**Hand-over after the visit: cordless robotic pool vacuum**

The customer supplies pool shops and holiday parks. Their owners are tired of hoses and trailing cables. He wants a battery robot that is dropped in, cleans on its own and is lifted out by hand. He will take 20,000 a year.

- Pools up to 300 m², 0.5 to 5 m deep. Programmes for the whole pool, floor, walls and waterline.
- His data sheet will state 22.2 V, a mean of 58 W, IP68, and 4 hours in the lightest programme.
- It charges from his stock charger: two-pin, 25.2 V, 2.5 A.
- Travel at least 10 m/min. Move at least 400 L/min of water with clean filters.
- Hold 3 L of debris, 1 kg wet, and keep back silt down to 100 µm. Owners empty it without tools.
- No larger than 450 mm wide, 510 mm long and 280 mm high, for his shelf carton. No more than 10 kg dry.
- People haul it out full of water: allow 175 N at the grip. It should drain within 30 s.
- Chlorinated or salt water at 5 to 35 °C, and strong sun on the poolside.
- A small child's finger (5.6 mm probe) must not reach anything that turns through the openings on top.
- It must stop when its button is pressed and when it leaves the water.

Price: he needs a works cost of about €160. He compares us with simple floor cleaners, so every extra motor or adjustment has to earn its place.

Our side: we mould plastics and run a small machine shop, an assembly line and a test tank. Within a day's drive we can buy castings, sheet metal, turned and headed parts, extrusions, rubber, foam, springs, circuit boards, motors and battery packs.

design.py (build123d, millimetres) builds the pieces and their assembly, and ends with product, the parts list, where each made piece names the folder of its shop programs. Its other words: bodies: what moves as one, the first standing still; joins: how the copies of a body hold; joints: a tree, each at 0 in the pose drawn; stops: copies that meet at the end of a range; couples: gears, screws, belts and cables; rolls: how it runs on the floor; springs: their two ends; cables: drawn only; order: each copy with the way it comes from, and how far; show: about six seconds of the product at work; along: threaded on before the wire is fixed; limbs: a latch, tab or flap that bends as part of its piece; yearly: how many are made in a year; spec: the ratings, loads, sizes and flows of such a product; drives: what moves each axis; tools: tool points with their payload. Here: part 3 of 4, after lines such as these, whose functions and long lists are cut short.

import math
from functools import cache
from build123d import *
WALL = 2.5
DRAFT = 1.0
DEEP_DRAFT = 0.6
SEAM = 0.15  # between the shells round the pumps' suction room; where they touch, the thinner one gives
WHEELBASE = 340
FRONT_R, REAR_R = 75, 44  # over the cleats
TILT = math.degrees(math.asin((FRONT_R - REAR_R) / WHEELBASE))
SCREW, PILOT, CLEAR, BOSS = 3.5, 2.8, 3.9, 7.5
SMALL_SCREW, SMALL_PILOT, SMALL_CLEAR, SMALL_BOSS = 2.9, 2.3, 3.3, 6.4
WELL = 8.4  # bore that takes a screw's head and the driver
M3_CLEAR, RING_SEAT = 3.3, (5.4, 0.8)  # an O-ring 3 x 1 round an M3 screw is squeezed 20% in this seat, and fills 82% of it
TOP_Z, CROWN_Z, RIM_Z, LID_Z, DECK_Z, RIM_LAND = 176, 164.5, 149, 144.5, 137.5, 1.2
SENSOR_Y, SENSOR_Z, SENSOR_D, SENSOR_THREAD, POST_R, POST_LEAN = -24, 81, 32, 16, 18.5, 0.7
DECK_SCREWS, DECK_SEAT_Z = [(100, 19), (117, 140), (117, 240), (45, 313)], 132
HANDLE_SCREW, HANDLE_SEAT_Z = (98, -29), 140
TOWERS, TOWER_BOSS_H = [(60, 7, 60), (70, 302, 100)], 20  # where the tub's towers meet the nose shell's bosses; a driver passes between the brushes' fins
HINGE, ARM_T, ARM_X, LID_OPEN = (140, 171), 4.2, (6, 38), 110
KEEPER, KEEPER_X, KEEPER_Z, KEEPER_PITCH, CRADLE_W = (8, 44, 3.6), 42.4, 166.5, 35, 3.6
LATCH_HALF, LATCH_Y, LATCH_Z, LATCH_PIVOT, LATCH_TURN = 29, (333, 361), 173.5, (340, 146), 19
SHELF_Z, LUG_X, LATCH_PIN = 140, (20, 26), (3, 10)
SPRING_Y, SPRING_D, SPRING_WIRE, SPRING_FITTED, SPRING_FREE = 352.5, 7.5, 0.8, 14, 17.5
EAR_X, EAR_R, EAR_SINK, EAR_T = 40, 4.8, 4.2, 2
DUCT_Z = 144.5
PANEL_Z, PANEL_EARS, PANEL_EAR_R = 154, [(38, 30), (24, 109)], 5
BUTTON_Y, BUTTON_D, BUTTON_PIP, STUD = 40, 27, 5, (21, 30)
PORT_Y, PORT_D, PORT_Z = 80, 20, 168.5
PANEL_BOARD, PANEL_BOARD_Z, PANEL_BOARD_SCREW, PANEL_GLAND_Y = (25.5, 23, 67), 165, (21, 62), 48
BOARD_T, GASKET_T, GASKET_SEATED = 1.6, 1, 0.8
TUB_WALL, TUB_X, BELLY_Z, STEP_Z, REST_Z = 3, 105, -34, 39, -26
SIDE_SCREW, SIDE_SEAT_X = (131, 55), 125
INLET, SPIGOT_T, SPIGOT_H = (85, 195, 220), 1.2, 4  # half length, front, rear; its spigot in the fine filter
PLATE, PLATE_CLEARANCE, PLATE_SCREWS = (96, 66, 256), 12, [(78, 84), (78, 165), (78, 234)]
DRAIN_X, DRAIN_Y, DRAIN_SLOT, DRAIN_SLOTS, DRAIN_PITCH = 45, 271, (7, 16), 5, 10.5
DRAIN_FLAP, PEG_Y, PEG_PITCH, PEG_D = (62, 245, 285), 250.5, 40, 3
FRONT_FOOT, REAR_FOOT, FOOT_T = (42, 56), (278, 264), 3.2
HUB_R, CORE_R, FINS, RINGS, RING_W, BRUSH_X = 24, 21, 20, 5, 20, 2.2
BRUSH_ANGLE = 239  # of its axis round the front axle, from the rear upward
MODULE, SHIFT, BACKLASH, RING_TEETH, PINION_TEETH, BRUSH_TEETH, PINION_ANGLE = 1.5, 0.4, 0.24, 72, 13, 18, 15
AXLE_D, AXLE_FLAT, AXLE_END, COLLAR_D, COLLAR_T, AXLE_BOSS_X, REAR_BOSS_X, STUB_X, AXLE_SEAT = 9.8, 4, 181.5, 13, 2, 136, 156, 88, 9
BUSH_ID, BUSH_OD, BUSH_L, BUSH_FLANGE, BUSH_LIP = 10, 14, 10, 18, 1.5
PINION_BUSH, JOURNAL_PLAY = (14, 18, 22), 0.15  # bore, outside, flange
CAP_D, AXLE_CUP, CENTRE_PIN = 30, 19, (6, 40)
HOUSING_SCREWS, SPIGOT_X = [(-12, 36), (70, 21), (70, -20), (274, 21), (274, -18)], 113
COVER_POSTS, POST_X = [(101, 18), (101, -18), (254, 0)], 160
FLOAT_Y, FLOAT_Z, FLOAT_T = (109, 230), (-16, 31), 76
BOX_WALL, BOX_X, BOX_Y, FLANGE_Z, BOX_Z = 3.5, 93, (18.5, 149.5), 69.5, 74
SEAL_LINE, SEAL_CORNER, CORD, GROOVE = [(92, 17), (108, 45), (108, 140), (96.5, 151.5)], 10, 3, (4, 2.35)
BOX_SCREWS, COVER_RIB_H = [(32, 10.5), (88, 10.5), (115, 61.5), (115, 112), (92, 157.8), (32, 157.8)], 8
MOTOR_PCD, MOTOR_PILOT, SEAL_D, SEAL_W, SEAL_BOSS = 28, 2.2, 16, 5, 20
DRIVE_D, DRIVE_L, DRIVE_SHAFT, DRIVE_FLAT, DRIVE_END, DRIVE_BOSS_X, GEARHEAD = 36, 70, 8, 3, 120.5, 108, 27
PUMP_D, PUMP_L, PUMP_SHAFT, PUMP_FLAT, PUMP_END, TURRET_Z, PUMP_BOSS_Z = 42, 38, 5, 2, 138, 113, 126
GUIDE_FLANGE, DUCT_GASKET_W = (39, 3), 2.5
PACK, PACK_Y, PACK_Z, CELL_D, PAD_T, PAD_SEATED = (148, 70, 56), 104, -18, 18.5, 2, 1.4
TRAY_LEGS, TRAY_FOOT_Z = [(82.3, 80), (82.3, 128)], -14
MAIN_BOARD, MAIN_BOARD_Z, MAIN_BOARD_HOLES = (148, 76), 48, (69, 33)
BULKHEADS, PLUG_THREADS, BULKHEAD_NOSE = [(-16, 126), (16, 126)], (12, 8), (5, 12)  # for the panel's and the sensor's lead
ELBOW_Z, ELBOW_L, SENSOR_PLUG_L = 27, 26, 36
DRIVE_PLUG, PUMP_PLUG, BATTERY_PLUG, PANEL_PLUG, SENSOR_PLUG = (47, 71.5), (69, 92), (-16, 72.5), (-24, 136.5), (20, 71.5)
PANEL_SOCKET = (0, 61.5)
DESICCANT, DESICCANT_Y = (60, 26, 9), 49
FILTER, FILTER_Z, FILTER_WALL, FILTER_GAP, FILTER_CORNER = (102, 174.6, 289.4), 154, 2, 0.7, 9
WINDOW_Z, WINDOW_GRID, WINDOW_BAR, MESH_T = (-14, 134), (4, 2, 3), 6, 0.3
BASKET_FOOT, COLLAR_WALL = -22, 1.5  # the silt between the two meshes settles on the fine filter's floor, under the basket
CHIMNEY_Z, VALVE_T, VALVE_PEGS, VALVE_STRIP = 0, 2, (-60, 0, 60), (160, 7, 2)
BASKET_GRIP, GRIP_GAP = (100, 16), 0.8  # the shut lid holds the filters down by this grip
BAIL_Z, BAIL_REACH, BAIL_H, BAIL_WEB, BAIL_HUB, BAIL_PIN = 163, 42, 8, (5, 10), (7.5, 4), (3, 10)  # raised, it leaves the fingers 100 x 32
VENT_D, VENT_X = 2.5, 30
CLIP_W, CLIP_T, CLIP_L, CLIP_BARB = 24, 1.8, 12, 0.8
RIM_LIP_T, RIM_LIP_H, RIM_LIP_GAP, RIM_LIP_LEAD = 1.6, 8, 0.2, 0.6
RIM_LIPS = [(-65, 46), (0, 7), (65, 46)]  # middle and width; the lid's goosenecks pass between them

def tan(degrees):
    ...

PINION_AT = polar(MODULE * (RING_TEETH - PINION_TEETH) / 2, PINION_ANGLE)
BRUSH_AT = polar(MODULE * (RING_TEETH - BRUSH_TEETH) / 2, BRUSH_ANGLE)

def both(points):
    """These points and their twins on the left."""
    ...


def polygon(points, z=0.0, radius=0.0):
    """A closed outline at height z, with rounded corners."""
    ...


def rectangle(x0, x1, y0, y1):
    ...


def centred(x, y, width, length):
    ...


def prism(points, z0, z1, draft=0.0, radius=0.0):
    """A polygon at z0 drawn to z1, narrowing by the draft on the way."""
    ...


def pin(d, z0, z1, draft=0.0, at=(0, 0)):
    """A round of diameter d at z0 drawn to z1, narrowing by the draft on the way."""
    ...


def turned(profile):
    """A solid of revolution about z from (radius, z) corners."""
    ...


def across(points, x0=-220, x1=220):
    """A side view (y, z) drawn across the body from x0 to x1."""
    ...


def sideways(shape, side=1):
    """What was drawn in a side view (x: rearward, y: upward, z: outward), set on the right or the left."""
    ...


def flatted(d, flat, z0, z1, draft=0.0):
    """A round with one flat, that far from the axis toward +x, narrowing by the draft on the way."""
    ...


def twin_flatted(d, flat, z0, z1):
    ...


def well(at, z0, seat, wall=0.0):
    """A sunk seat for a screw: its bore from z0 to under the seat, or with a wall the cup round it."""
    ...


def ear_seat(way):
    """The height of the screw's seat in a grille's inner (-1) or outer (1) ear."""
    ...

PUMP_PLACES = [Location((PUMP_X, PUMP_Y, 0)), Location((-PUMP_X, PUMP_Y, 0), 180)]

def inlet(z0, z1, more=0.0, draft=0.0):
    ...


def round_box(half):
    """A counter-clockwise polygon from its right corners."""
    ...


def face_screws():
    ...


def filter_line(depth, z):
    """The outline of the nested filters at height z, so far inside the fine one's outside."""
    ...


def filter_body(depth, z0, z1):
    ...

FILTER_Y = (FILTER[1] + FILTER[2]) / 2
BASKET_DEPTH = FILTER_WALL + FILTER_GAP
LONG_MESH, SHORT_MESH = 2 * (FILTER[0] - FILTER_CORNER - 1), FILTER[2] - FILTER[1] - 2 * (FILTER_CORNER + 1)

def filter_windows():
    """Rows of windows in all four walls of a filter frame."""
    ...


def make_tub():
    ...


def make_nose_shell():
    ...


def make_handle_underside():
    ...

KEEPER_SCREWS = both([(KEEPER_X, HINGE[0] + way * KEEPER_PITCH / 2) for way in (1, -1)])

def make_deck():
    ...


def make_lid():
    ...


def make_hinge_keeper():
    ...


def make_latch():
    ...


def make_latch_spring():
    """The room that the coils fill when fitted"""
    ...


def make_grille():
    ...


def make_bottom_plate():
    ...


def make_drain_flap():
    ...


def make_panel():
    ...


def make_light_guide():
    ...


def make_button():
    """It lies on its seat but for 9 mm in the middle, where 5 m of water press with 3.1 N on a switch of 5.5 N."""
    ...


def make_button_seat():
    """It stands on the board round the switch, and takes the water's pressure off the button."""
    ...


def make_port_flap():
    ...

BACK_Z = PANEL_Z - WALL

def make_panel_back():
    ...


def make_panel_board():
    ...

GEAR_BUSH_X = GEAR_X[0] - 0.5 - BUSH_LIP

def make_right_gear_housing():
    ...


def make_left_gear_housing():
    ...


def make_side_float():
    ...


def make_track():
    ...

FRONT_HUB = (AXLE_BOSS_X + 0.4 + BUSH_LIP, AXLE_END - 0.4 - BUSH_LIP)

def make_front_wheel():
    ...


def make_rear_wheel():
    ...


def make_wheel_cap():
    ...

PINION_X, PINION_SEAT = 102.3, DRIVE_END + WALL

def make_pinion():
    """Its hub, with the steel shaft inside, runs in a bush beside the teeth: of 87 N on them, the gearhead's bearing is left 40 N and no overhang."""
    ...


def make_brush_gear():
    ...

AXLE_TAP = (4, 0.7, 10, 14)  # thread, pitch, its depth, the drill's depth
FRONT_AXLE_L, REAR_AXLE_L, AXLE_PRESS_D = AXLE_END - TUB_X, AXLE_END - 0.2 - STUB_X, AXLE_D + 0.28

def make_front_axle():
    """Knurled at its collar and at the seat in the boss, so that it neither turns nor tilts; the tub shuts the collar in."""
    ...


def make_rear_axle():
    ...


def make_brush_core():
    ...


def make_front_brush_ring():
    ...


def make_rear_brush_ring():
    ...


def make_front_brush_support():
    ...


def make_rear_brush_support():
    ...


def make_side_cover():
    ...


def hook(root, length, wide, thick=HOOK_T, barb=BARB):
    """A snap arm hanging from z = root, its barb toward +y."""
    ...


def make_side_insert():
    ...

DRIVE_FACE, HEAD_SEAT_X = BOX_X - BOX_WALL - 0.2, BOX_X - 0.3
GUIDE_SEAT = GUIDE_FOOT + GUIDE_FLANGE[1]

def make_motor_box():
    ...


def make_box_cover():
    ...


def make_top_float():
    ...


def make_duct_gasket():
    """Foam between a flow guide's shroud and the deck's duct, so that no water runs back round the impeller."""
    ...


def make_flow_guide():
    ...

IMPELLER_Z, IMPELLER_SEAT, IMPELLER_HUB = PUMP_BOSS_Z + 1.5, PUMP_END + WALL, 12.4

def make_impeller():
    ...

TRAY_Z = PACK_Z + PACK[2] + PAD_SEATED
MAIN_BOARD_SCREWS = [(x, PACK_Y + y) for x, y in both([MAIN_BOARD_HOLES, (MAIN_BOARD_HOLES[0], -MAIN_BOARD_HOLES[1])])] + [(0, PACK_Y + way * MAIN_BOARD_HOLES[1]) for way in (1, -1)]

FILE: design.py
def make_battery_tray():
    with BuildPart() as tray:
        with BuildSketch(Plane.XY.offset(TRAY_Z)):
            with Locations((0, PACK_Y)):
                RectangleRounded(PACK[0] + 8, PACK[1] + 6, 4)
            with Locations(both(TRAY_LEGS)):
                Circle(6.8)
        extrude(amount=WALL)
        add([well(p, TRAY_Z + 1, TRAY_FOOT_Z, 2).fuse(pin(WELL + 2.9, TRAY_FOOT_Z, TRAY_FOOT_Z + 1, -DEEP_DRAFT, p)) for p in both(TRAY_LEGS)])
        add([cut for p in both(TRAY_LEGS) for cut in (well(p, TRAY_Z + 4, TRAY_FOOT_Z), pin(CLEAR, TRAY_FOOT_Z - 1, TRAY_FOOT_Z + 4, at=p))], mode=Mode.SUBTRACT)
        add([prism(centred(0, PACK_Y + y, PACK[0] + 4, 1.6), TRAY_Z + 1, TRAY_Z + 5, DRAFT) for y in (-12, 12)])
        add([pin(SMALL_BOSS, MAIN_BOARD_Z, TRAY_Z + 1, -DRAFT, p) for p in MAIN_BOARD_SCREWS])
        add([pin(SMALL_PILOT, TRAY_Z - 1, MAIN_BOARD_Z, at=p) for p in MAIN_BOARD_SCREWS], mode=Mode.SUBTRACT)
    return tray.part


def make_battery_pad():
    with BuildPart() as pad:
        with BuildSketch():
            RectangleRounded(PACK[0] - 16, PACK[1] - 14, 3)
        extrude(amount=PAD_T)
    return pad.part


def make_main_board():
    with BuildPart() as board:
        with BuildSketch():
            RectangleRounded(*MAIN_BOARD, 3)
            with Locations([(x, y - PACK_Y) for x, y in MAIN_BOARD_SCREWS]):
                Circle(1.6, mode=Mode.SUBTRACT)
            with Locations((BATTERY_PLUG[0], BATTERY_PLUG[1] - PACK_Y)):
                with GridLocations(3.96, 0, 3, 1):  # JST VH header
                    Circle(0.85, mode=Mode.SUBTRACT)
        extrude(amount=BOARD_T)
    return board.part


# ---- Filters

VALVE_PEG_Y = INLET[1] - 8
LEDGE_X = FILTER[0] + CLIP_BARB + 0.2
CLIP_PLACES = [Location((way * (LEDGE_X + CLIP_T / 2), FILTER_Y, 0), 90 * way) for way in (1, -1)]


def chimney(more, z0, z1):
    """The way in through the filters' floors, so much wider than the tub's spigot."""
    return inlet(z0, z1, SPIGOT_T + more + (CHIMNEY_Z - z0) * tan(DRAFT) - 0.2, DRAFT)


CHIMNEY_BORE = COLLAR_WALL + SEAM


def make_basket():
    rim = FILTER_Z - FILTER_WALL
    with BuildPart() as basket:
        add(filter_body(BASKET_DEPTH, BASKET_FOOT, FILTER_Z))
        add(prism(filter_line(0, FILTER_Z), rim, FILTER_Z, 0, FILTER_CORNER))
        add(filter_body(BASKET_DEPTH + FILTER_WALL, BASKET_FOOT + FILTER_WALL, FILTER_Z + 1), mode=Mode.SUBTRACT)
        add(filter_windows(), mode=Mode.SUBTRACT)
        # The inlet's chimney, with pegs for the valve
        add(chimney(CHIMNEY_BORE + FILTER_WALL, BASKET_FOOT, CHIMNEY_Z))
        add([part for x in VALVE_PEGS for part in (prism(rectangle(x - 1.7, x + 1.7, VALVE_PEG_Y - 2.5, INLET[1] - 4), CHIMNEY_Z, BASKET_FOOT + 1, -DEEP_DRAFT), pin(PEG_D + 0.3, CHIMNEY_Z, CHIMNEY_Z + VALVE_T + VALVE_STRIP[2], at=(x, VALVE_PEG_Y)))])
        add(chimney(CHIMNEY_BORE, BASKET_FOOT - 1, CHIMNEY_Z + 1), mode=Mode.SUBTRACT)
    return basket.part


def make_fine_filter():
    with BuildPart() as frame:
        add(filter_body(0, REST_Z, FILTER_Z - FILTER_WALL))
        add(filter_body(FILTER_WALL, REST_Z + FILTER_WALL, FILTER_Z), mode=Mode.SUBTRACT)
        add(filter_windows(), mode=Mode.SUBTRACT)
        # A collar leads the inlet through the floor into the basket's chimney, and keeps the silt from the inlet
        add(chimney(COLLAR_WALL, REST_Z, WINDOW_Z[0]))
        add(chimney(0, REST_Z - 1, CHIMNEY_Z), mode=Mode.SUBTRACT)
        # A ledge at each end for the lid's clips, which shut the basket's rim in between
        foot = FILTER_Z - CLIP_L
        ledge = across([(FILTER[0] - 1, foot), (LEDGE_X, foot), (LEDGE_X, foot + 1.2), (FILTER[0] - 1, foot + 5)], -CLIP_W / 2 - 2, CLIP_W / 2 + 2)
        add([Pos(0, FILTER_Y) * Rot(0, 0, turn) * ledge for turn in (90, 270)])
    return frame.part


def basket_grip(wall=0.0):
    wide, long = BASKET_GRIP
    return prism(centred(0, FILTER_Y, wide - 2 * wall, long - 2 * wall), FILTER_Z + 1 - wall, TOP_Z - WALL - GRIP_GAP - wall, 3, 6 - wall)


BAIL_X = BASKET_GRIP[0] / 2 + 0.2
BAIL_PIN_X = BAIL_X + BAIL_HUB[1] - BAIL_PIN[1]
BAIL_EYE = BAIL_PIN[0] + 0.25
RIM_LIP_REACH = FILTER_Y - FILTER[1] + RIM_LIP_GAP + RIM_LIP_T


def make_basket_lid():
    with BuildPart() as lid:
        add(prism(filter_line(0, FILTER_Z), FILTER_Z, FILTER_Z + FILTER_WALL, 0, FILTER_CORNER))
        # Lips with a lead-in reach round the long walls of both frames, so that the flow can't push their mouths open
        foot = FILTER_Z - RIM_LIP_H
        add([prism(centred(x, FILTER_Y, wide, 2 * RIM_LIP_REACH), FILTER_Z, FILTER_Z + FILTER_WALL) for x, wide in RIM_LIPS])
        add([prism(centred(x, FILTER_Y + way * (RIM_LIP_REACH - RIM_LIP_T / 2), wide, RIM_LIP_T), FILTER_Z, foot, DRAFT) for x, wide in RIM_LIPS for way in (1, -1)])
        add(prism(filter_line(-RIM_LIP_GAP - RIM_LIP_LEAD, FILTER_Z), foot, foot + RIM_LIP_H / 2, 15), mode=Mode.SUBTRACT)
        add(basket_grip())
        add(basket_grip(FILTER_WALL), mode=Mode.SUBTRACT)
        # Bosses for the bail's pins, a rest for the bail on either side, and two vents at the highest point
        top = TOP_Z - WALL - GRIP_GAP
        add([prism(rectangle(*sorted((side * (BAIL_PIN_X - 1.5), side * (BAIL_X - 2))), FILTER_Y - 2.8, FILTER_Y + 2.8), BAIL_Z - 3.5, top - 1, -DRAFT) for side in (1, -1)])
        add([pin(4, BAIL_Z - BAIL_H / 2, FILTER_Z + 1, -3, (0, FILTER_Y + way * (BAIL_REACH + WALL / 2))) for way in (1, -1)])
        add([cut for side in (1, -1) for cut in (sideways(pin(BAIL_PIN[0] - 0.08, BAIL_PIN_X, BAIL_X, at=(FILTER_Y, BAIL_Z)), side), pin(VENT_D, top - 3, top, at=(side * VENT_X, FILTER_Y)))], mode=Mode.SUBTRACT)
        # Ribs from the grip to the ends carry the full filters; lips inside the basket's long walls, and outside each end a clip that a fingertip pulls open
        inner = filter_line(BASKET_DEPTH + FILTER_WALL + 1.1, FILTER_Z)
        add([prism(centred(0, y, LONG_MESH, 1.5), FILTER_Z + 1, FILTER_Z - 5, DRAFT) for y in (inner[0][1], inner[2][1], FILTER_Y - BASKET_GRIP[1] / 2 + 1, FILTER_Y + BASKET_GRIP[1] / 2 - 1)])
        add([place * part for place in CLIP_PLACES for part in (hook(FILTER_Z, CLIP_L, CLIP_W, CLIP_T, CLIP_BARB - 0.1), prism(rectangle(-CLIP_W / 2, CLIP_W / 2, -CLIP_T / 2, 5), FILTER_Z, FILTER_Z + FILTER_WALL))])
    return lid.part

def make_bail():
    """The filters' handle, about its pivot: a strap for the fingers, stiffened by a web."""
    with BuildPart() as bail:
        for (leg, bar), high in (((WALL, WALL), BAIL_H), (BAIL_WEB, WALL)):
            with BuildSketch():
                RectangleRounded(2 * (BAIL_X + leg), 2 * (BAIL_REACH + bar), 10 + bar)
                split(bisect_by=Plane.XZ, keep=Keep.BOTTOM)
            extrude(amount=high / 2, both=True, taper=DRAFT)
        add([sideways(pin(BAIL_HUB[0], BAIL_X - 1, BAIL_X + BAIL_HUB[1]), side) for side in (1, -1)])
        add([prism(centred(0, 0, 2 * BAIL_X, 2 * BAIL_REACH), 0, way * BAIL_H, -DRAFT, 10) for way in (1, -1)], mode=Mode.SUBTRACT)
        add(sideways(pin(BAIL_EYE, -2 * BAIL_X, 2 * BAIL_X)), mode=Mode.SUBTRACT)
    return bail.part


def make_inlet_valve():
    half, front, rear = INLET
    with BuildPart() as valve:
        with BuildSketch():
            with Locations((0, -4.6)):
                RectangleRounded(2 * half + 10, rear + 5 + 4.6 - VALVE_PEG_Y, 3, align=(Align.CENTER, Align.MIN))
            with Locations([(x, 0) for x in VALVE_PEGS]):
                Circle(PEG_D / 2, mode=Mode.SUBTRACT)
        extrude(amount=VALVE_T)
    return valve.part


def make_valve_strip():
    length, width, thick = VALVE_STRIP
    with BuildPart() as strip:
        with BuildSketch():
            RectangleRounded(length, width, 2)
            with Locations([(x, 0) for x in VALVE_PEGS]):
                Circle((PEG_D + 0.1) / 2, mode=Mode.SUBTRACT)  # shear joints for the ultrasonic welder
        extrude(amount=thick)
    return strip.part


COARSE_TOP, FINE_TOP = WINDOW_Z[1] + 3, WINDOW_Z[1] + 4


def mesh(wide, top):
    """A panel of woven mesh that stands on its lower edge; its pores are not drawn"""
    with BuildPart() as panel:
        with BuildSketch():
            RectangleRounded(wide - 2, top - WINDOW_Z[0] + 3, 2, align=(Align.CENTER, Align.MIN))
        extrude(amount=MESH_T)
    return panel.part


def make_long_coarse_mesh():
    return mesh(LONG_MESH, COARSE_TOP)


def make_short_coarse_mesh():
    return mesh(SHORT_MESH, COARSE_TOP)


def make_long_fine_mesh():
    return mesh(LONG_MESH, FINE_TOP)


def make_short_fine_mesh():
    return mesh(SHORT_MESH, FINE_TOP)


# ---- Bought parts


def pan_screw(d, length, head, high, point=0.0):
    """A pan head with a cross recess on z = 0, its shank toward -z."""
    tip = [(0, -length), (0.1 * d, -length), (d / 2, point - length)] if point else [(0, -length), (0.38 * d, -length), (d / 2, 0.12 * d - length)]
    with BuildPart() as screw:
        with BuildSketch(Plane.XZ):
            with BuildLine():
                Polyline((0.3 * head, high), (0, high), *tip, (d / 2, 0), (head / 2, 0), (head / 2, 0.5 * high))
                RadiusArc((head / 2, 0.5 * high), (0.3 * head, high), -0.3 * head)
            make_face()
        revolve(axis=Axis.Z)
        add([prism(centred(0, 0, *size), 0.45 * high, high + 1) for size in ((0.5 * head, 0.12 * head), (0.12 * head, 0.5 * head))], mode=Mode.SUBTRACT)
    return screw.part


def make_shell_screw():
    return pan_screw(SCREW, 13, 6.6, 2.9, 2.8)


def make_short_shell_screw():
    return pan_screw(SCREW, 9.5, 6.6, 2.9, 2.8)


def make_small_screw():
    return pan_screw(SMALL_SCREW, 9.5, 5.5, 2.4, 2.3)


def make_panel_screw():
    return pan_screw(SMALL_SCREW, 13, 5.5, 2.4, 2.3)


def make_motor_screw():
    return pan_screw(3, 10, 5.6, 2.4)


def make_axle_screw():
    return pan_screw(4, 10, 8, 3.1)


FLANGED_SCREWS = {"Sealing screw": 8, "Guide screw": 12, "Water contact": 20}


def flanged_screw(length):
    """A flanged button head M3 on z = 0; the flange covers an O-ring's seat."""
    with BuildPart() as screw:
        add(turned([(0, -length), (1.15, -length), (1.5, 0.36 - length), (1.5, 0), (3.45, 0), (3.45, 0.6), (2.6, 0.7), (2, 1.25), (1.15, 1.65), (0, 1.65)]))
        with BuildSketch(Plane.XY.offset(1.65)):
            RegularPolygon(1, 6, major_radius=False)
        extrude(amount=-1, mode=Mode.SUBTRACT)
    return screw.part


def make_sealing_screw():
    return flanged_screw(FLANGED_SCREWS["Sealing screw"])


def make_guide_screw():
    return flanged_screw(FLANGED_SCREWS["Guide screw"])


def make_water_contact():
    return flanged_screw(FLANGED_SCREWS["Water contact"])


def nut(d, flats, high):
    with BuildPart() as part:
        with BuildSketch():
            RegularPolygon(flats / 2, 6, major_radius=False)
            Circle(d / 2, mode=Mode.SUBTRACT)
        extrude(amount=high)
        edge = 0.07 * flats
        add(turned([(0, 0), (flats / 2, 0), (flats / 2 + 1.3 * edge, edge), (flats / 2 + 1.3 * edge, high - edge), (flats / 2, high), (0, high)]), mode=Mode.INTERSECT)
    return part.part


def make_contact_nut():
    with BuildPart() as locknut:
        add(nut(3, 5.5, 2.4))
        add(turned([(1.5, 2.4), (2.6, 2.4), (2.6, 3.6), (2.2, 4), (1.5, 4)]))
    return locknut.part


def make_gland_nut():
    return nut(12, 18, 6)


def make_sensor_nut():
    return nut(SENSOR_THREAD, 24, 8)


def make_contact_o_ring():
    with BuildPart() as o_ring:
        Torus(2, 0.5)
    return o_ring.part


def make_screw_o_ring():
    return make_contact_o_ring()


def make_box_o_ring():
    with BuildPart() as o_ring:
        path = polygon(round_box(SEAL_LINE), 0, SEAL_CORNER)
        with BuildSketch(Plane(path @ 0, z_dir=path % 0)):
            Circle(CORD / 2)
        sweep(path=path)
    return o_ring.part


def make_gland():
    with BuildPart() as gland:
        add(turned([(3, -8), (6, -8), (6, 5.5), (8.4, 5.5), (8.35, 16), (7.95, 17.1), (6, 22), (3, 22)]))
        with BuildSketch():
            RegularPolygon(7.5, 6, major_radius=False)
            Circle(5, mode=Mode.SUBTRACT)
        extrude(amount=3.5)
    return gland.part


def dowel(d, length):
    with BuildPart() as part:
        Cylinder(d / 2, length, align=(Align.CENTER, Align.CENTER, Align.MIN))
        chamfer(part.edges().filter_by(GeomType.CIRCLE), d / 10)
    return part.part


def make_latch_pin():
    return dowel(*LATCH_PIN)


def make_bail_pin():
    return dowel(*BAIL_PIN)


def make_centre_pin():
    return dowel(*CENTRE_PIN)


def flanged_bush(bore, outside, flange):
    r, outer = bore / 2, outside / 2 + 0.04
    with BuildPart() as bush:
        with BuildSketch(Plane.XZ):
            with BuildLine():
                Polyline((r + 0.5, BUSH_LIP), (flange / 2, BUSH_LIP), (flange / 2, 0), (outer, 0), (outer, 0.8 - BUSH_L), (outer - 0.4, -BUSH_L), (r, -BUSH_L), (r, BUSH_LIP - 0.5), close=True)
            make_face()
        revolve(axis=Axis.Z)
    return bush.part


def make_bush():
    return flanged_bush(BUSH_ID, BUSH_OD, BUSH_FLANGE)


def make_pinion_bush():
    return flanged_bush(*PINION_BUSH)


def lip_seal(shaft):
    r, outer = shaft / 2, SEAL_D / 2 + 0.12  # the press allowance of a rubber-cased seal, ISO 6194
    with BuildPart() as seal:
        add(turned([(r + 0.5, 0), (outer, 0), (outer, SEAL_W), (outer - 1.2, SEAL_W), (outer - 1.2, 1.5), (r + 1.6, 1.5), (r + 1.6, SEAL_W - 0.5), (r + 0.5, SEAL_W - 0.5), (r - 0.1, SEAL_W - 1.4), (r + 0.5, 2)]))
    return seal.part


def make_drive_seal():
    return lip_seal(DRIVE_SHAFT)


def make_pump_seal():
    return lip_seal(PUMP_SHAFT)


FACE_TAP, SHAFT_TAP = 6.5, 9


def motor(d, length, shaft, seams):
    """A round motor, its face on z = 0, with a pilot and four M3 holes."""
    with BuildPart() as case:
        add([pin(d, -length, 0), pin(SEAL_D - 0.1, 0, MOTOR_PILOT)])
        chamfer(case.edges().group_by(Axis.Z)[0], 1)
        add([pin(d + 1, -z, 0.8 - z).cut(pin(d - 1, -z, 0.8 - z)) for z in seams], mode=Mode.SUBTRACT)
        add([pin(shaft + 0.1, -10.1, MOTOR_PILOT), *(pin(3, -FACE_TAP, 0, at=p) for p in face_screws())], mode=Mode.SUBTRACT)
    return case.part


def motor_shaft(d, flat, start, end, nose=flatted):
    with BuildPart() as shaft:
        add([pin(d, -10, start), nose(d, flat, start, end)])
        chamfer(shaft.edges().group_by(Axis.Z)[-1], 0.3)
        add(pin(3, end - SHAFT_TAP, end), mode=Mode.SUBTRACT)
    return shaft.part


PUMP_FACE = TURRET_Z


def make_gearmotor():
    return motor(DRIVE_D, DRIVE_L, DRIVE_SHAFT, (30, DRIVE_L - 8))


def make_gearmotor_shaft():
    return motor_shaft(DRIVE_SHAFT, DRIVE_FLAT, PINION_X - DRIVE_FACE, DRIVE_END - DRIVE_FACE, twin_flatted)


def make_pump_motor():
    return motor(PUMP_D, PUMP_L, PUMP_SHAFT, (6, PUMP_L - 8))


def make_pump_shaft():
    return motor_shaft(PUMP_SHAFT, PUMP_FLAT, IMPELLER_Z - PUMP_FACE, PUMP_END - PUMP_FACE)


def make_battery():
    """Three layers of eight 18650 cells in a shrink sleeve, with the protection board."""
    wide, long, high = PACK
    with BuildPart() as pack:
        with BuildSketch(Plane.XZ):
            with Locations((0, high / 2)):
                RectangleRounded(wide, high, CELL_D / 2)
            with Locations([(CELL_D * k, z) for k in range(-3, 4) for z in (-1.2, high + 1.2)]):
                Circle(2.2, mode=Mode.SUBTRACT)
        extrude(amount=long / 2, both=True)
    return pack.part


def make_desiccant():
    with BuildPart() as bag:
        Box(*DESICCANT, align=(Align.CENTER, Align.CENTER, Align.MIN))
        fillet(bag.edges(), 3)
    return bag.part


def make_sensor():
    r = SENSOR_D / 2
    with BuildPart() as sensor:
        with BuildSketch(Plane.XZ):
            with BuildLine():
                Polyline((0, 2.6), (0, -19), (SENSOR_THREAD / 2 - 1, -19), (SENSOR_THREAD / 2, -18), (SENSOR_THREAD / 2, 0), (r, 0), (r, 1))
                ThreePointArc((r, 1), (r / 2, 2.2), (0, 2.6))
            make_face()
        revolve(axis=Axis.Z)
    return sensor.part


def make_charging_socket():
    with BuildPart() as socket:
        add([pin(12, -10, 0), pin(15.5, 0, 2)])
        add([pin(2, 2, 6.5, at=(x, 0)) for x in (-3, 3)])
    return socket.part


def bulkhead(nose):
    """A socket that is screwed through a wall by M12 x 1.5, on z = 0, with a threaded nose of the given diameter for its plug."""
    with BuildPart() as socket:
        add([pin(12, -10, 0), pin(nose, 3, BULKHEAD_NOSE[1])])
        with BuildSketch():
            RegularPolygon(8.5, 6, major_radius=False)
        extrude(amount=3)
    return socket.part


def make_panel_bulkhead():
    return bulkhead(PLUG_THREADS[0])


def make_sensor_bulkhead():
    return bulkhead(PLUG_THREADS[1])


def make_panel_plug():
    """An angled M12 plug, whose lead leaves toward -y."""
    with BuildPart() as plug:
        add([pin(15, BULKHEAD_NOSE[0], 18), pin(13, 18, ELBOW_Z + 6.5)])
        with BuildSketch(Plane.XZ):
            with Locations((0, ELBOW_Z)):
                Circle(5.5)
        extrude(amount=ELBOW_L)
        add(pin(PLUG_THREADS[0], *BULKHEAD_NOSE), mode=Mode.SUBTRACT)
    return plug.part


def make_sensor_plug():
    """A straight M8 plug, 10 across, which passes the sensor's hole in the nose (16.4) and its nut (14.4)."""
    with BuildPart() as plug:
        add([pin(10, BULKHEAD_NOSE[0], 16), pin(9, 16, SENSOR_PLUG_L - 7), pin(7, SENSOR_PLUG_L - 7, SENSOR_PLUG_L, 6)])
        add(pin(PLUG_THREADS[1], *BULKHEAD_NOSE), mode=Mode.SUBTRACT)
    return plug.part


def connector(long, wide, high):
    """A keyed header with its plug in it."""
    with BuildPart() as pair:
        Box(long, wide, 0.7 * high, align=(Align.CENTER, Align.CENTER, Align.MIN))
        add(prism(centred(0, 0, long - 1.6, wide - 1.6), 0.7 * high, high))
        add([prism(centred(x, -wide / 2, 1, 1.4), 2, high) for x in (2.5 - long / 2, long / 2 - 2.5)], mode=Mode.SUBTRACT)
    return pair.part


PLUG_H, VH_H, GH_H = 9.8, 13, 4.3


def make_motor_connector():
    return connector(22.4, 5.75, PLUG_H)


def make_panel_connector():
    return connector(27.4, 5.75, PLUG_H)


def make_sensor_connector():
    return connector(12.4, 5.75, PLUG_H)


def make_battery_connector():
    return connector(11.8, 8.5, VH_H)


def make_button_connector():
    return connector(12, 4.3, GH_H)


# ---- Where everything sits

# The brushes' fins are drawn unbent, so it stands on their tips; its weight bends them, and sets the tracks on the floor
FIN_SINK = 2
STAND = Pos(0, 0, FRONT_R + FIN_SINK) * Rot(-TILT, 0, 0)
DOWN = Rot(180, 0, 0)
SIDES = (1, -1)


def spot(x, y, z):
    """A point of the body, as it stands on the floor."""
    return [round(v, 3) for v in (STAND * Pos(x, y, z)).position]


def way(x, y, z):
    return [round(v, 5) for v in (Rot(-TILT, 0, 0) * Pos(x, y, z)).position]


def at(x, y, z):
    return STAND * Pos(x, y, z)


def flank(side, point=(0, 0), out=0.0, turn=0.0):
    """A place in the side view, on the right (1) or the left (-1), its z pointing outward."""
    frame = STAND * Rot(0, 90 - 90 * side, 0) * Plane.YZ.location
    return frame * Pos(point[0], side * point[1], out) * Rot(0, 0, side * turn)


def meshed(angle, teeth):
    """How a gear at that angle stands to mesh with the ring."""
    return angle * (1 - RING_TEETH / teeth)


REAR_AT = (WHEELBASE, 0)
PINION_TURN = meshed(PINION_ANGLE, PINION_TEETH)
BRUSH_TURN = {side: meshed(BRUSH_ANGLE, BRUSH_TEETH) + 360 / BRUSH_TEETH * teeth for side, teeth in ((1, 5), (-1, 6))}
BRUSH_PLACES = [flank(side, BRUSH_AT, 0, BRUSH_TURN[side]) for side in SIDES] + [flank(side, REAR_AT) for side in SIDES]
PUMPS = [STAND * place for place in PUMP_PLACES]
BOARD_TOP = MAIN_BOARD_Z + BOARD_T
COVER_TOP = BOX_Z + BOX_WALL
SENSOR_PLACE = at(0, SENSOR_Y, SENSOR_Z) * Rot(90 - POST_LEAN, 0, 0)
STUD_Z = TOP_Z + 1.2
BUSHES = {
    "front wheel": [flank(side, out=x) * turn for side in SIDES for x, turn in zip(FRONT_HUB, (DOWN, Pos()))],
    "housing": [place for side in SIDES for place in (flank(side, BRUSH_AT, GEAR_BUSH_X), flank(side, REAR_AT, TUB_X + BUSH_LIP) * DOWN, flank(side, REAR_AT, REAR_BOSS_X))],
}
SHELL_SCREWS = {
    "deck": [at(*p, DECK_SEAT_Z - WALL) * DOWN for p in both(DECK_SCREWS)],
    "handle": [at(*p, HANDLE_SEAT_Z - WALL) * DOWN for p in both([HANDLE_SCREW])],
    "towers": [at(x, y, z - WALL) * DOWN for x, y, z in both(TOWERS)],
    "box rim": [at(*p, COVER_TOP) for p in both(BOX_SCREWS)],
    "box": [flank(side, SIDE_SCREW, SIDE_SEAT_X) for side in SIDES],
    "housing": [flank(side, p, SPIGOT_X + WALL) for side in SIDES for p in HOUSING_SCREWS],
    "cover": [flank(side, p, POST_X + WALL) for side in SIDES for p in COVER_POSTS],
}
SHORT_SCREWS = {
    "plate": [at(*p, BELLY_Z - WALL) * DOWN for p in both(PLATE_SCREWS)],
    "supports": [at(0, y, BELLY_Z - WALL) * DOWN for y in FRONT_FOOT + REAR_FOOT],
    "tray": [at(*p, TRAY_FOOT_Z + WALL) for p in both(TRAY_LEGS)],
}
SMALL_SCREWS = {
    "grilles": [pump * Pos(side * EAR_X, 0, ear_seat(side)) for pump in PUMPS for side in SIDES],
    "keepers": [at(*p, KEEPER_Z - KEEPER[2]) * DOWN for p in KEEPER_SCREWS],
    "main board": [at(*p, BOARD_TOP) for p in MAIN_BOARD_SCREWS],
    "panel board": [at(*p, PANEL_BOARD_Z) * DOWN for p in both([PANEL_BOARD_SCREW])],
}
MOTOR_SCREWS = {
    "pinions": [flank(side, PINION_AT, PINION_SEAT) for side in SIDES],
    "impellers": [pump * Pos(0, 0, IMPELLER_SEAT) for pump in PUMPS],
}
SEALING_SCREWS = {"gearmotors": [flank(side, PINION_AT, HEAD_SEAT_X) * Pos(p) for side in SIDES for p in face_screws()]}
GUIDE_SCREWS = [pump * Pos(*p, GUIDE_SEAT) for pump in PUMPS for p in face_screws()]
SCREW_O_RINGS = {
    where: [head * Pos(0, 0, -under - RING_SEAT[1] / 2) for head in heads]
    for where, heads, under in (("gearmotors", SEALING_SCREWS["gearmotors"], 0), ("turrets", GUIDE_SCREWS, GUIDE_FLANGE[1]), ("guides", GUIDE_SCREWS, 0))
}
GROUPS = {"Sealing screw": SEALING_SCREWS, "Screw O-ring": SCREW_O_RINGS, "Bush": BUSHES, "Shell screw": SHELL_SCREWS, "Short shell screw": SHORT_SCREWS, "Small screw": SMALL_SCREWS, "Motor screw": MOTOR_SCREWS}


def mesh_places(turns, depth):
    """Mesh panels on the filter walls that look those ways, so far inside the outside."""
    z = WINDOW_Z[0] - 3
    x, y = filter_line(depth, z)[2]
    return [at(0, FILTER_Y, z) * Rot(0, 0, turn) * Pos(0, -x if turn % 180 else FILTER_Y - y, 0) * Rot(90 + DEEP_DRAFT, 0, 0) for turn in turns]


def copies(piece, places):
    return [place * piece for place in (sum(places.values(), []) if isinstance(places, dict) else places)]


def named(piece, first, last=0):
    return [f"{piece}-{k}" for k in range(first, (last or first) + 1)]


def used(piece, where, side=0):
    """The names of the copies of a piece that are used there, on both sides or on one."""
    groups = GROUPS[piece]
    first = 1 + sum(len(groups[key]) for key in list(groups)[: list(groups).index(where)])
    names = named(piece, first, first + len(groups[where]) - 1)
    half = len(names) // 2
    return names if not side else names[:half] if side > 0 else names[half:]


if __name__ == "__main__":
    assembly = Compound(children=[
        STAND * make_tub(),  # Tub-1
        STAND * make_nose_shell(),  # Nose shell-1
        STAND * make_handle_underside(),  # Handle underside-1
        STAND * make_deck(),  # Deck-1
        STAND * make_lid(),  # Lid-1
        *copies(make_hinge_keeper(), [at(side * KEEPER_X, HINGE[0], 0) * Rot(0, 0, 90 - 90 * side) for side in SIDES]),  # Hinge keeper
        STAND * make_latch(),  # Latch-1
        at(0, SPRING_Y, SHELF_Z) * make_latch_spring(),  # Latch spring-1
        *copies(make_latch_pin(), [flank(side, LATCH_PIVOT, LATCH_HALF - LATCH_PIN[1]) for side in SIDES]),  # Latch pin
        *copies(make_grille(), PUMPS),  # Grille
        SENSOR_PLACE * make_sensor(),  # Sensor-1
        SENSOR_PLACE * Pos(0, 0, -WALL) * DOWN * make_sensor_nut(),  # Sensor nut-1
        STAND * make_bottom_plate(),  # Bottom plate-1
        *copies(make_drain_flap(), [at(side * DRAIN_X, PEG_Y, BELLY_Z - GASKET_T) for side in SIDES]),  # Drain flap
        STAND * make_panel(),  # Panel-1
        STAND * make_light_guide(),  # Light guide-1
        at(0, BUTTON_Y, 0) * make_button(),  # Button-1
        at(0, BUTTON_Y, 0) * make_button_seat(),  # Button seat-1
        STAND * make_port_flap(),  # Port flap-1
        at(0, PORT_Y, PORT_Z) * make_charging_socket(),  # Charging socket-1
        at(0, BUTTON_Y, PANEL_BOARD_Z) * make_panel_board(),  # Panel board-1
        at(*PANEL_SOCKET, PANEL_BOARD_Z) * DOWN * make_button_connector(),  # Button connector-1
        *copies(make_water_contact(), [at(*p, STUD_Z) for p in both([STUD])]),  # Water contact
        *copies(make_contact_o_ring(), [at(*p, STUD_Z - 0.4) for p in both([STUD])]),  # Contact O-ring
        *copies(make_contact_nut(), [at(*p, PANEL_BOARD_Z) * DOWN for p in both([STUD])]),  # Contact nut
        STAND * make_panel_back(),  # Panel back-1
        *copies(make_panel_screw(), [at(*p, BACK_Z) * DOWN for p in both(PANEL_EARS)]),  # Panel screw
        at(0, PANEL_GLAND_Y, BACK_Z) * DOWN * make_gland(),  # Gland-1
        at(*BULKHEADS[0], COVER_TOP) * make_panel_bulkhead(),  # Panel bulkhead-1
        at(*BULKHEADS[1], COVER_TOP) * make_sensor_bulkhead(),  # Sensor bulkhead-1
        at(*BULKHEADS[0], COVER_TOP) * make_panel_plug(),  # Panel plug-1
        at(*BULKHEADS[1], COVER_TOP) * make_sensor_plug(),  # Sensor plug-1
        *copies(make_gland_nut(), [at(*p, BOX_Z) * DOWN for p in BULKHEADS] + [at(0, PANEL_GLAND_Y, BACK_Z + WALL), at(0, PORT_Y, PORT_Z - WALL) * DOWN]),  # Gland nut
        flank(1) * make_right_gear_housing(),  # Right gear housing-1
        flank(-1) * make_left_gear_housing(),  # Left gear housing-1
        *copies(make_side_float(), [flank(side, (sum(FLOAT_Y) / 2, sum(FLOAT_Z) / 2), TUB_X + 1.2 * WALL) for side in SIDES]),  # Side float
        STAND * make_top_float(),  # Top float-1
        *copies(make_front_axle(), [flank(side, out=TUB_X) for side in SIDES]),  # Front axle
        *copies(make_rear_axle(), [flank(side, REAR_AT, STUB_X) for side in SIDES]),  # Rear axle
        *copies(make_bush(), BUSHES),  # Bush
        *copies(make_pinion_bush(), [flank(side, PINION_AT, GEAR_BUSH_X) for side in SIDES]),  # Pinion bush
        *copies(make_front_wheel(), [flank(side) for side in SIDES]),  # Front wheel
        *copies(make_rear_wheel(), [flank(side, REAR_AT) for side in SIDES]),  # Rear wheel
        *copies(make_wheel_cap(), [flank(side, REAR_AT, AXLE_END) for side in SIDES]),  # Wheel cap
        *copies(make_axle_screw(), [flank(side, p, AXLE_END + WALL) for p in ((0, 0), REAR_AT) for side in SIDES]),  # Axle screw
        *copies(make_track(), [flank(side) for side in SIDES]),  # Track
        *copies(make_side_cover(), [flank(side) for side in SIDES]),  # Side cover
        *copies(make_side_insert(), [flank(side) for side in SIDES]),  # Side insert
        *copies(make_pinion(), [flank(side, PINION_AT, 0, PINION_TURN) for side in SIDES]),  # Pinion
        *copies(make_brush_gear(), BRUSH_PLACES[:2]),  # Brush gear
        *copies(make_brush_core(), BRUSH_PLACES),  # Brush core
        *copies(make_front_brush_ring(), [place * Pos(0, 0, BRUSH_X + k * RING_W) for place in BRUSH_PLACES[:2] for k in range(RINGS)]),  # Front brush ring
        *copies(make_rear_brush_ring(), [place * Pos(0, 0, BRUSH_X + k * RING_W) for place in BRUSH_PLACES[2:] for k in range(RINGS)]),  # Rear brush ring
        flank(1) * make_front_brush_support(),  # Front brush support-1
        flank(1) * make_rear_brush_support(),  # Rear brush support-1
        *copies(make_centre_pin(), [flank(1, p, -CENTRE_PIN[1] / 2) for p in (BRUSH_AT, REAR_AT)]),  # Centre pin
        STAND * make_motor_box(),  # Motor box-1
        STAND * make_box_cover(),  # Box cover-1
        at(0, 0, BOX_Z - GROOVE[1] / 2) * make_box_o_ring(),  # Box O-ring-1
        *copies(make_gearmotor(), [flank(side, PINION_AT, DRIVE_FACE) for side in SIDES]),  # Gearmotor
        *copies(make_gearmotor_shaft(), [flank(side, PINION_AT, DRIVE_FACE, PINION_TURN) for side in SIDES]),  # Gearmotor shaft
        *copies(make_drive_seal(), [flank(side, PINION_AT, DRIVE_FACE + MOTOR_PILOT + k * SEAL_W) for k in range(2) for side in SIDES]),  # Drive seal
        *copies(make_pump_motor(), [pump * Pos(0, 0, PUMP_FACE) for pump in PUMPS]),  # Pump motor
        *copies(make_pump_shaft(), [pump * Pos(0, 0, PUMP_FACE) for pump in PUMPS]),  # Pump shaft
        *copies(make_pump_seal(), [pump * Pos(0, 0, PUMP_FACE + MOTOR_PILOT + k * SEAL_W) for k in range(2) for pump in PUMPS]),  # Pump seal
        *copies(make_sealing_screw(), SEALING_SCREWS),  # Sealing screw
        *copies(make_screw_o_ring(), SCREW_O_RINGS),  # Screw O-ring
        *copies(make_flow_guide(), PUMPS),  # Flow guide
        *copies(make_guide_screw(), GUIDE_SCREWS),  # Guide screw
        *copies(make_duct_gasket(), [pump * Pos(0, 0, DUCT_Z - PAD_T) for pump in PUMPS]),  # Duct gasket
        *copies(make_impeller(), PUMPS),  # Impeller
        at(0, PACK_Y, PACK_Z) * make_battery(),  # Battery-1
        *copies(make_battery_pad(), [at(0, PACK_Y, z - (PAD_T + PAD_SEATED) / 2) for z in (PACK_Z, TRAY_Z)]),  # Battery pad
        STAND * make_battery_tray(),  # Battery tray-1
        at(0, PACK_Y, MAIN_BOARD_Z) * make_main_board(),  # Main board-1
        *copies(make_motor_connector(), [at(*p, BOARD_TOP) for p in both([DRIVE_PLUG])] + [at(*p, BOARD_TOP) * Rot(0, 0, 90) for p in both([PUMP_PLUG])]),  # Motor connector
        at(*BATTERY_PLUG, BOARD_TOP) * make_battery_connector(),  # Battery connector-1
        at(*PANEL_PLUG, BOARD_TOP) * make_panel_connector(),  # Panel connector-1
        at(*SENSOR_PLUG, BOARD_TOP) * make_sensor_connector(),  # Sensor connector-1
        at(0, DESICCANT_Y, REST_Z + BOX_WALL) * make_desiccant(),  # Desiccant-1
        STAND * make_basket(),  # Basket-1
        STAND * make_fine_filter(),  # Fine filter-1
        STAND * make_basket_lid(),  # Basket lid-1
        at(0, FILTER_Y, BAIL_Z) * make_bail(),  # Bail-1
        *copies(make_bail_pin(), [flank(side, (FILTER_Y, BAIL_Z), BAIL_PIN_X) for side in SIDES]),  # Bail pin
        at(0, VALVE_PEG_Y, CHIMNEY_Z) * make_inlet_valve(),  # Inlet valve-1
        at(0, VALVE_PEG_Y, CHIMNEY_Z + VALVE_T) * make_valve_strip(),  # Valve strip-1
        *copies(make_long_coarse_mesh(), mesh_places((0, 180), BASKET_DEPTH + FILTER_WALL + MESH_T)),  # Long coarse mesh
        *copies(make_short_coarse_mesh(), mesh_places((90, 270), BASKET_DEPTH + FILTER_WALL + MESH_T)),  # Short coarse mesh
        *copies(make_long_fine_mesh(), mesh_places((0, 180), 0)),  # Long fine mesh
        *copies(make_short_fine_mesh(), mesh_places((90, 270), 0)),  # Short fine mesh
        *copies(make_shell_screw(), SHELL_SCREWS),  # Shell screw
        *copies(make_short_shell_screw(), SHORT_SCREWS),  # Short shell screw
        *copies(make_small_screw(), SMALL_SCREWS),  # Small screw
        *copies(make_motor_screw(), MOTOR_SCREWS),  # Motor screw
    ])


# ---- The product

BLUE, BLACK, GREY, PALE, RUBBER = "#56629b plastic", "#1d1d20 plastic", "#46474b plastic", "#e8e4d6 plastic", "#222224 rubber"
MADE = {
    "Tub": ("ABS", BLACK), "Nose shell": ("ASA", BLUE), "Handle underside": ("ASA", BLUE), "Deck": ("ASA", BLUE),
    "Lid": ("PC", "#26262a plastic"), "Light guide": ("PC", "#77797d plastic"),  # both are tinted and let light through
    "Hinge keeper": ("PBT-GF30", BLACK), "Latch": ("acetal (POM)", "#303033 plastic"), "Latch spring": ("stainless steel 316", "stainless steel"), "Grille": ("ASA", BLUE),
    "Bottom plate": ("ABS", BLACK), "Drain flap": ("silicone", RUBBER),
    "Panel": ("PC", BLACK), "Panel back": ("PC", BLACK), "Button": ("silicone", RUBBER), "Button seat": ("PC", BLACK), "Port flap": ("silicone", "#2e2e31 rubber"), "Panel board": ("FR4", "green"),
    "Right gear housing": ("ABS", "#29292c plastic"), "Left gear housing": ("ABS", "#29292c plastic"),
    "Side float": ("foam", "black foam"), "Top float": ("foam", "black foam"),  # closed-cell EPP, which bears 5 m of water
    "Front axle": ("stainless steel 316", "stainless steel"), "Rear axle": ("stainless steel 316", "stainless steel"),
    "Front wheel": ("acetal (POM)", "#333336 plastic"), "Rear wheel": ("acetal (POM)", "#333336 plastic"), "Wheel cap": ("acetal (POM)", GREY), "Track": ("TPU", RUBBER),
    "Side cover": ("ASA", BLUE), "Side insert": ("ASA", "#5b5c5f plastic"),
    "Pinion": ("acetal (POM)", PALE), "Brush gear": ("acetal (POM)", PALE),  # the water lubricates them; nylon would swell in it and take up the backlash
    "Brush core": ("acetal (POM)", BLACK), "Front brush ring": ("rubber EPDM", RUBBER), "Rear brush ring": ("rubber EPDM", RUBBER),
    "Front brush support": ("PBT-GF30", BLACK), "Rear brush support": ("PBT-GF30", BLACK),
    "Motor box": ("PBT-GF30", GREY), "Box cover": ("PBT-GF30", GREY), "Duct gasket": ("foam", "black foam"), "Flow guide": ("PP-GF30", BLACK), "Impeller": ("PP-GF30", BLACK),
    "Battery pad": ("foam", "black foam"), "Battery tray": ("ABS V0", BLACK), "Main board": ("FR4", "green"),
    "Basket": ("PP", BLACK), "Fine filter": ("PP", GREY), "Basket lid": ("PP", BLACK), "Bail": ("PP", GREY), "Inlet valve": ("silicone", "#d8d8d8 rubber"), "Valve strip": ("PP", BLACK),
    **{f"{size} {grade} mesh": ("PP", "white plastic") for size in ("Long", "Short") for grade in ("coarse", "fine")},  # woven, 180 and 90 um
}
STAINLESS = {"material": "stainless steel 316", "finish": "stainless steel"}
GEARMOTOR = f"brushless motor {DRIVE_D} mm, 24 V 15 W, 0.04 N m/A, 2.2 ohm, with Hall sensors and a {GEARHEAD}:1 planetary gearhead"
PUMP_MOTOR = f"brushless motor {PUMP_D} mm with a cased outer rotor, 24 V 35 W, 0.06 N m/A, 0.8 ohm, with Hall sensors"


def thread(d, pitch, start, end, male=False):
    return {"male": male, "d": d, "pitch": pitch, "from": list(start), "to": list(end)}


PLUG_RATINGS = ("12-pin, IP68, 30 V 1.5 A", "4-pin, IP68, 30 V 4 A")
FACE_THREADS = [thread(3, 0.5, (*p, 0), (*p, -FACE_TAP)) for p in face_screws()]
BOUGHT = {
    **{name: {"bought": size, **STAINLESS} for name, size in {
        "Shell screw": "TAPPING 3.5x13", "Short shell screw": "TAPPING 3.5x9.5", "Small screw": "TAPPING 2.9x9.5", "Panel screw": "TAPPING 2.9x13",
        "Motor screw": "ISO7045 M3x10 with locking patch", "Axle screw": "ISO7045 M4x10 with locking patch",
        "Contact nut": "ISO10511 M3", "Gland nut": "ISO4035 M12x1.5", "Sensor nut": "ISO4035 M16x1.5"}.items()},
    **{name: {"bought": f"flanged button head screw M3x{length}, ISO 7380-2" + ", with locking patch" * (name != "Water contact"), **STAINLESS, "grams": round(0.4 + length / 20, 1), "threads": [thread(3, 0.5, (0, 0, 0), (0, 0, -length), True)]}
       for name, length in FLANGED_SCREWS.items()},
    **{name: {"bought": "grooved pin ISO 8740 3x10, knurled", **STAINLESS, "grams": 0.6} for name in ("Latch pin", "Bail pin")},
    "Centre pin": {"bought": "grooved pin ISO 8742 6x40, knurled in the middle", **STAINLESS, "grams": 9},
    "Bush": {"bought": "flanged plain bush 10x14x10, UHMW polyethylene", "material": "HDPE", "finish": PALE, "grams": 1},
    "Pinion bush": {"bought": "flanged plain bush 14x18x10, UHMW polyethylene", "material": "HDPE", "finish": PALE, "grams": 1.3},
    "Gland": {"bought": "GLAND M12", "material": "PA6", "finish": BLACK},  # IP68, with its sealing washer, which isn't drawn
    **{name: {"bought": f"M{d} bulkhead socket with sealing ring, {rating}", "material": "PBT-GF30", "finish": BLACK, "grams": 7, "threads": [thread(12, 1.5, (0, 0, 0), (0, 0, -10), True), thread(d, 1, (0, 0, 3), (0, 0, BULKHEAD_NOSE[1]), True)]}
       for name, d, rating in zip(("Panel bulkhead", "Sensor bulkhead"), PLUG_THREADS, PLUG_RATINGS)},
    **{name: {"bought": f"M{d} {kind} plug, moulded on its lead, {rating}", "material": "PBT-GF30", "finish": BLACK, "grams": grams, "threads": [thread(d, 1, *((0, 0, z) for z in BULKHEAD_NOSE))]}
       for name, kind, grams, d, rating in zip(("Panel plug", "Sensor plug"), ("angled", "straight"), (11, 5), PLUG_THREADS, PLUG_RATINGS)},
    **{name: {"bought": "ORING 3x1", "material": "rubber EPDM", "finish": RUBBER} for name in ("Contact O-ring", "Screw O-ring")},
    "Box O-ring": {"bought": "O-ring 205 x 3 EPDM", "material": "rubber EPDM", "finish": RUBBER, "grams": 6},
    "Drive seal": {"bought": "radial shaft seal 8x16x5 FKM, stainless spring", "material": "rubber FKM", "finish": "#5a3a2a rubber", "grams": 1.5},
    "Pump seal": {"bought": "radial shaft seal 5x16x5 FKM, stainless spring", "material": "rubber FKM", "finish": "#5a3a2a rubber", "grams": 1.5},
    "Gearmotor": {"bought": GEARMOTOR, "material": "steel", "finish": "zinc steel", "grams": 340, "threads": FACE_THREADS},
    "Gearmotor shaft": {"bought": GEARMOTOR, **STAINLESS, "grams": 16, "threads": [thread(3, 0.5, (0, 0, DRIVE_END - DRIVE_FACE), (0, 0, DRIVE_END - DRIVE_FACE - SHAFT_TAP))]},
    "Pump motor": {"bought": PUMP_MOTOR, "material": "steel", "finish": "zinc steel", "grams": 230, "threads": FACE_THREADS},

    "Pump shaft": {"bought": PUMP_MOTOR, **STAINLESS, "grams": 6, "threads": [thread(3, 0.5, (0, 0, PUMP_END - PUMP_FACE), (0, 0, PUMP_END - PUMP_FACE - SHAFT_TAP))]},
    "Battery": {"bought": "lithium-ion battery pack 6S4P of 18650 cells, 22.2 V 10.4 Ah, with thermistor, and a protection board that also cuts off by temperature", "finish": "#2f6fc0 plastic", "grams": 1250},
    "Desiccant": {"bought": "silica gel bag 10 g", "material": "card", "finish": "white", "grams": 10},
    "Sensor": {"bought": "underwater ultrasonic ranger, potted IP68, 5 V, UART", "material": "ABS", "finish": "#3a3b3a plastic", "grams": 22, "threads": [thread(SENSOR_THREAD, 1.5, (0, 0, 0), (0, 0, -18), True)]},
    "Charging socket": {"bought": "two-pin charging socket with sealing ring, potted IP68, 30 V 5 A", "material": "PA6", "finish": BLACK, "grams": 6, "threads": [thread(12, 1.5, (0, 0, 0), (0, 0, -10), True)]},
    **{name: {"bought": f"JST {kind} header with plug", "finish": "white plastic", "grams": 2} for name, kind in {
        "Motor connector": "XH 8-pin 3 A", "Panel connector": "XH 10-pin 3 A", "Sensor connector": "XH 4-pin 3 A", "Battery connector": "VH 3-pin 10 A", "Button connector": "GH 7-pin 1 A"}.items()},
}
pieces = {name: {"folder": name.lower().replace(" ", "_"), "material": material, "finish": finish} for name, (material, finish) in MADE.items()} | BOUGHT
for axle, length in (("Front axle", FRONT_AXLE_L), ("Rear axle", REAR_AXLE_L)):
    pieces[axle]["threads"] = [thread(*AXLE_TAP[:2], (0, 0, length), (0, 0, length - AXLE_TAP[2]))]

UP, BELOW, AHEAD, BEHIND = way(0, 0, 1), way(0, 0, -1), way(0, -1, 0), way(0, 1, 0)
MESHES = {frame: [f"{size} {grade} mesh-{k}" for size in ("Long", "Short") for k in (1, 2)] for frame, grade in (("Basket-1", "coarse"), ("Fine filter-1", "fine"))}
CONNECTORS = [*named("Motor connector", 1, 4), "Battery connector-1", "Panel connector-1", "Sensor connector-1"]
WHEEL_RATIO = RING_TEETH / PINION_TEETH
WHEEL_RPM, PUMP_RPM = 26, 2800  # 11.4 m a minute; 454 litres a minute from both pumps, against about 4.3 kPa


def put(names, direction=None, travel=30):
    names = [names] if isinstance(names, str) else names
    return {"put": names, "from": direction, "travel": travel} if direction else {"put": names}


def rings(core):
    before = RINGS * ((core - 1) % 2)
    return named("Front brush ring" if core <= 2 else "Rear brush ring", before + 1, before + RINGS)


bodies = {"frame": ["Tub-1"], "lid": ["Lid-1"], "latch": ["Latch-1"], "bail": ["Bail-1"],
          "filters": ["Basket-1", "Fine filter-1", "Basket lid-1", *named("Bail pin", 1, 2), "Inlet valve-1", "Valve strip-1", *sum(MESHES.values(), [])]}
joints = [
    {"name": "latch", "type": "hinge", "on": "frame", "moves": "latch", "at": spot(0, *LATCH_PIVOT), "axis": [-1, 0, 0], "range": [0, LATCH_TURN]},
    {"name": "lid", "type": "hinge", "on": "frame", "moves": "lid", "at": spot(0, *HINGE), "axis": [1, 0, 0], "range": [0, LID_OPEN], "after": {"latch": LATCH_TURN}},
    {"name": "filters", "type": "slide", "on": "frame", "moves": "filters", "at": spot(0, FILTER_Y, FILTER_Z), "axis": UP, "range": [0, 200], "comes_out": True, "holds_by": "hand", "after": {"latch": LATCH_TURN, "lid": LID_OPEN}},
    {"name": "bail", "type": "hinge", "on": "filters", "moves": "bail", "at": spot(0, FILTER_Y, BAIL_Z), "axis": [1, 0, 0], "range": [0, 180], "holds_by": "hand", "after": {"latch": LATCH_TURN, "lid": LID_OPEN}},
]
joins = [
    ["Light guide-1", "Panel-1", "weld"], ["Panel back-1", "Panel-1", "weld"], ["Button-1", "Panel-1", "press"],  # the panel is sealed for life, and changed as one
    ["Top float-1", "Box cover-1", "glue"], ["Desiccant-1", "Motor box-1", "glue"], ["Battery pad-1", "Battery-1", "glue"], ["Battery pad-2", "Battery-1", "glue"], ["Button connector-1", "Panel board-1", "solder"],
    ["Basket lid-1", "Fine filter-1", "snap"], ["Inlet valve-1", "Basket-1", "press"], ["Valve strip-1", "Basket-1", "weld"],
    ["Centre pin-1", "Front brush support-1", "press"], ["Centre pin-2", "Rear brush support-1", "press"],
    *([name, "Basket lid-1", "press"] for name in named("Bail pin", 1, 2)),
    *([name, "Deck-1", "press"] for name in named("Latch pin", 1, 2)), *([name, "Main board-1", "solder"] for name in CONNECTORS),
    *([name, frame, "weld"] for frame, names in MESHES.items() for name in names),
    *([name, "Motor box-1", "press"] for name in named("Drive seal", 1, 4)), *([name, "Box cover-1", "press"] for name in named("Pump seal", 1, 4)),
    *([name, f"Brush core-{core}", "press"] for core in range(1, 5) for name in rings(core)),
]
couples, drives, gearmotor_steps, side_steps = [], [], [], []
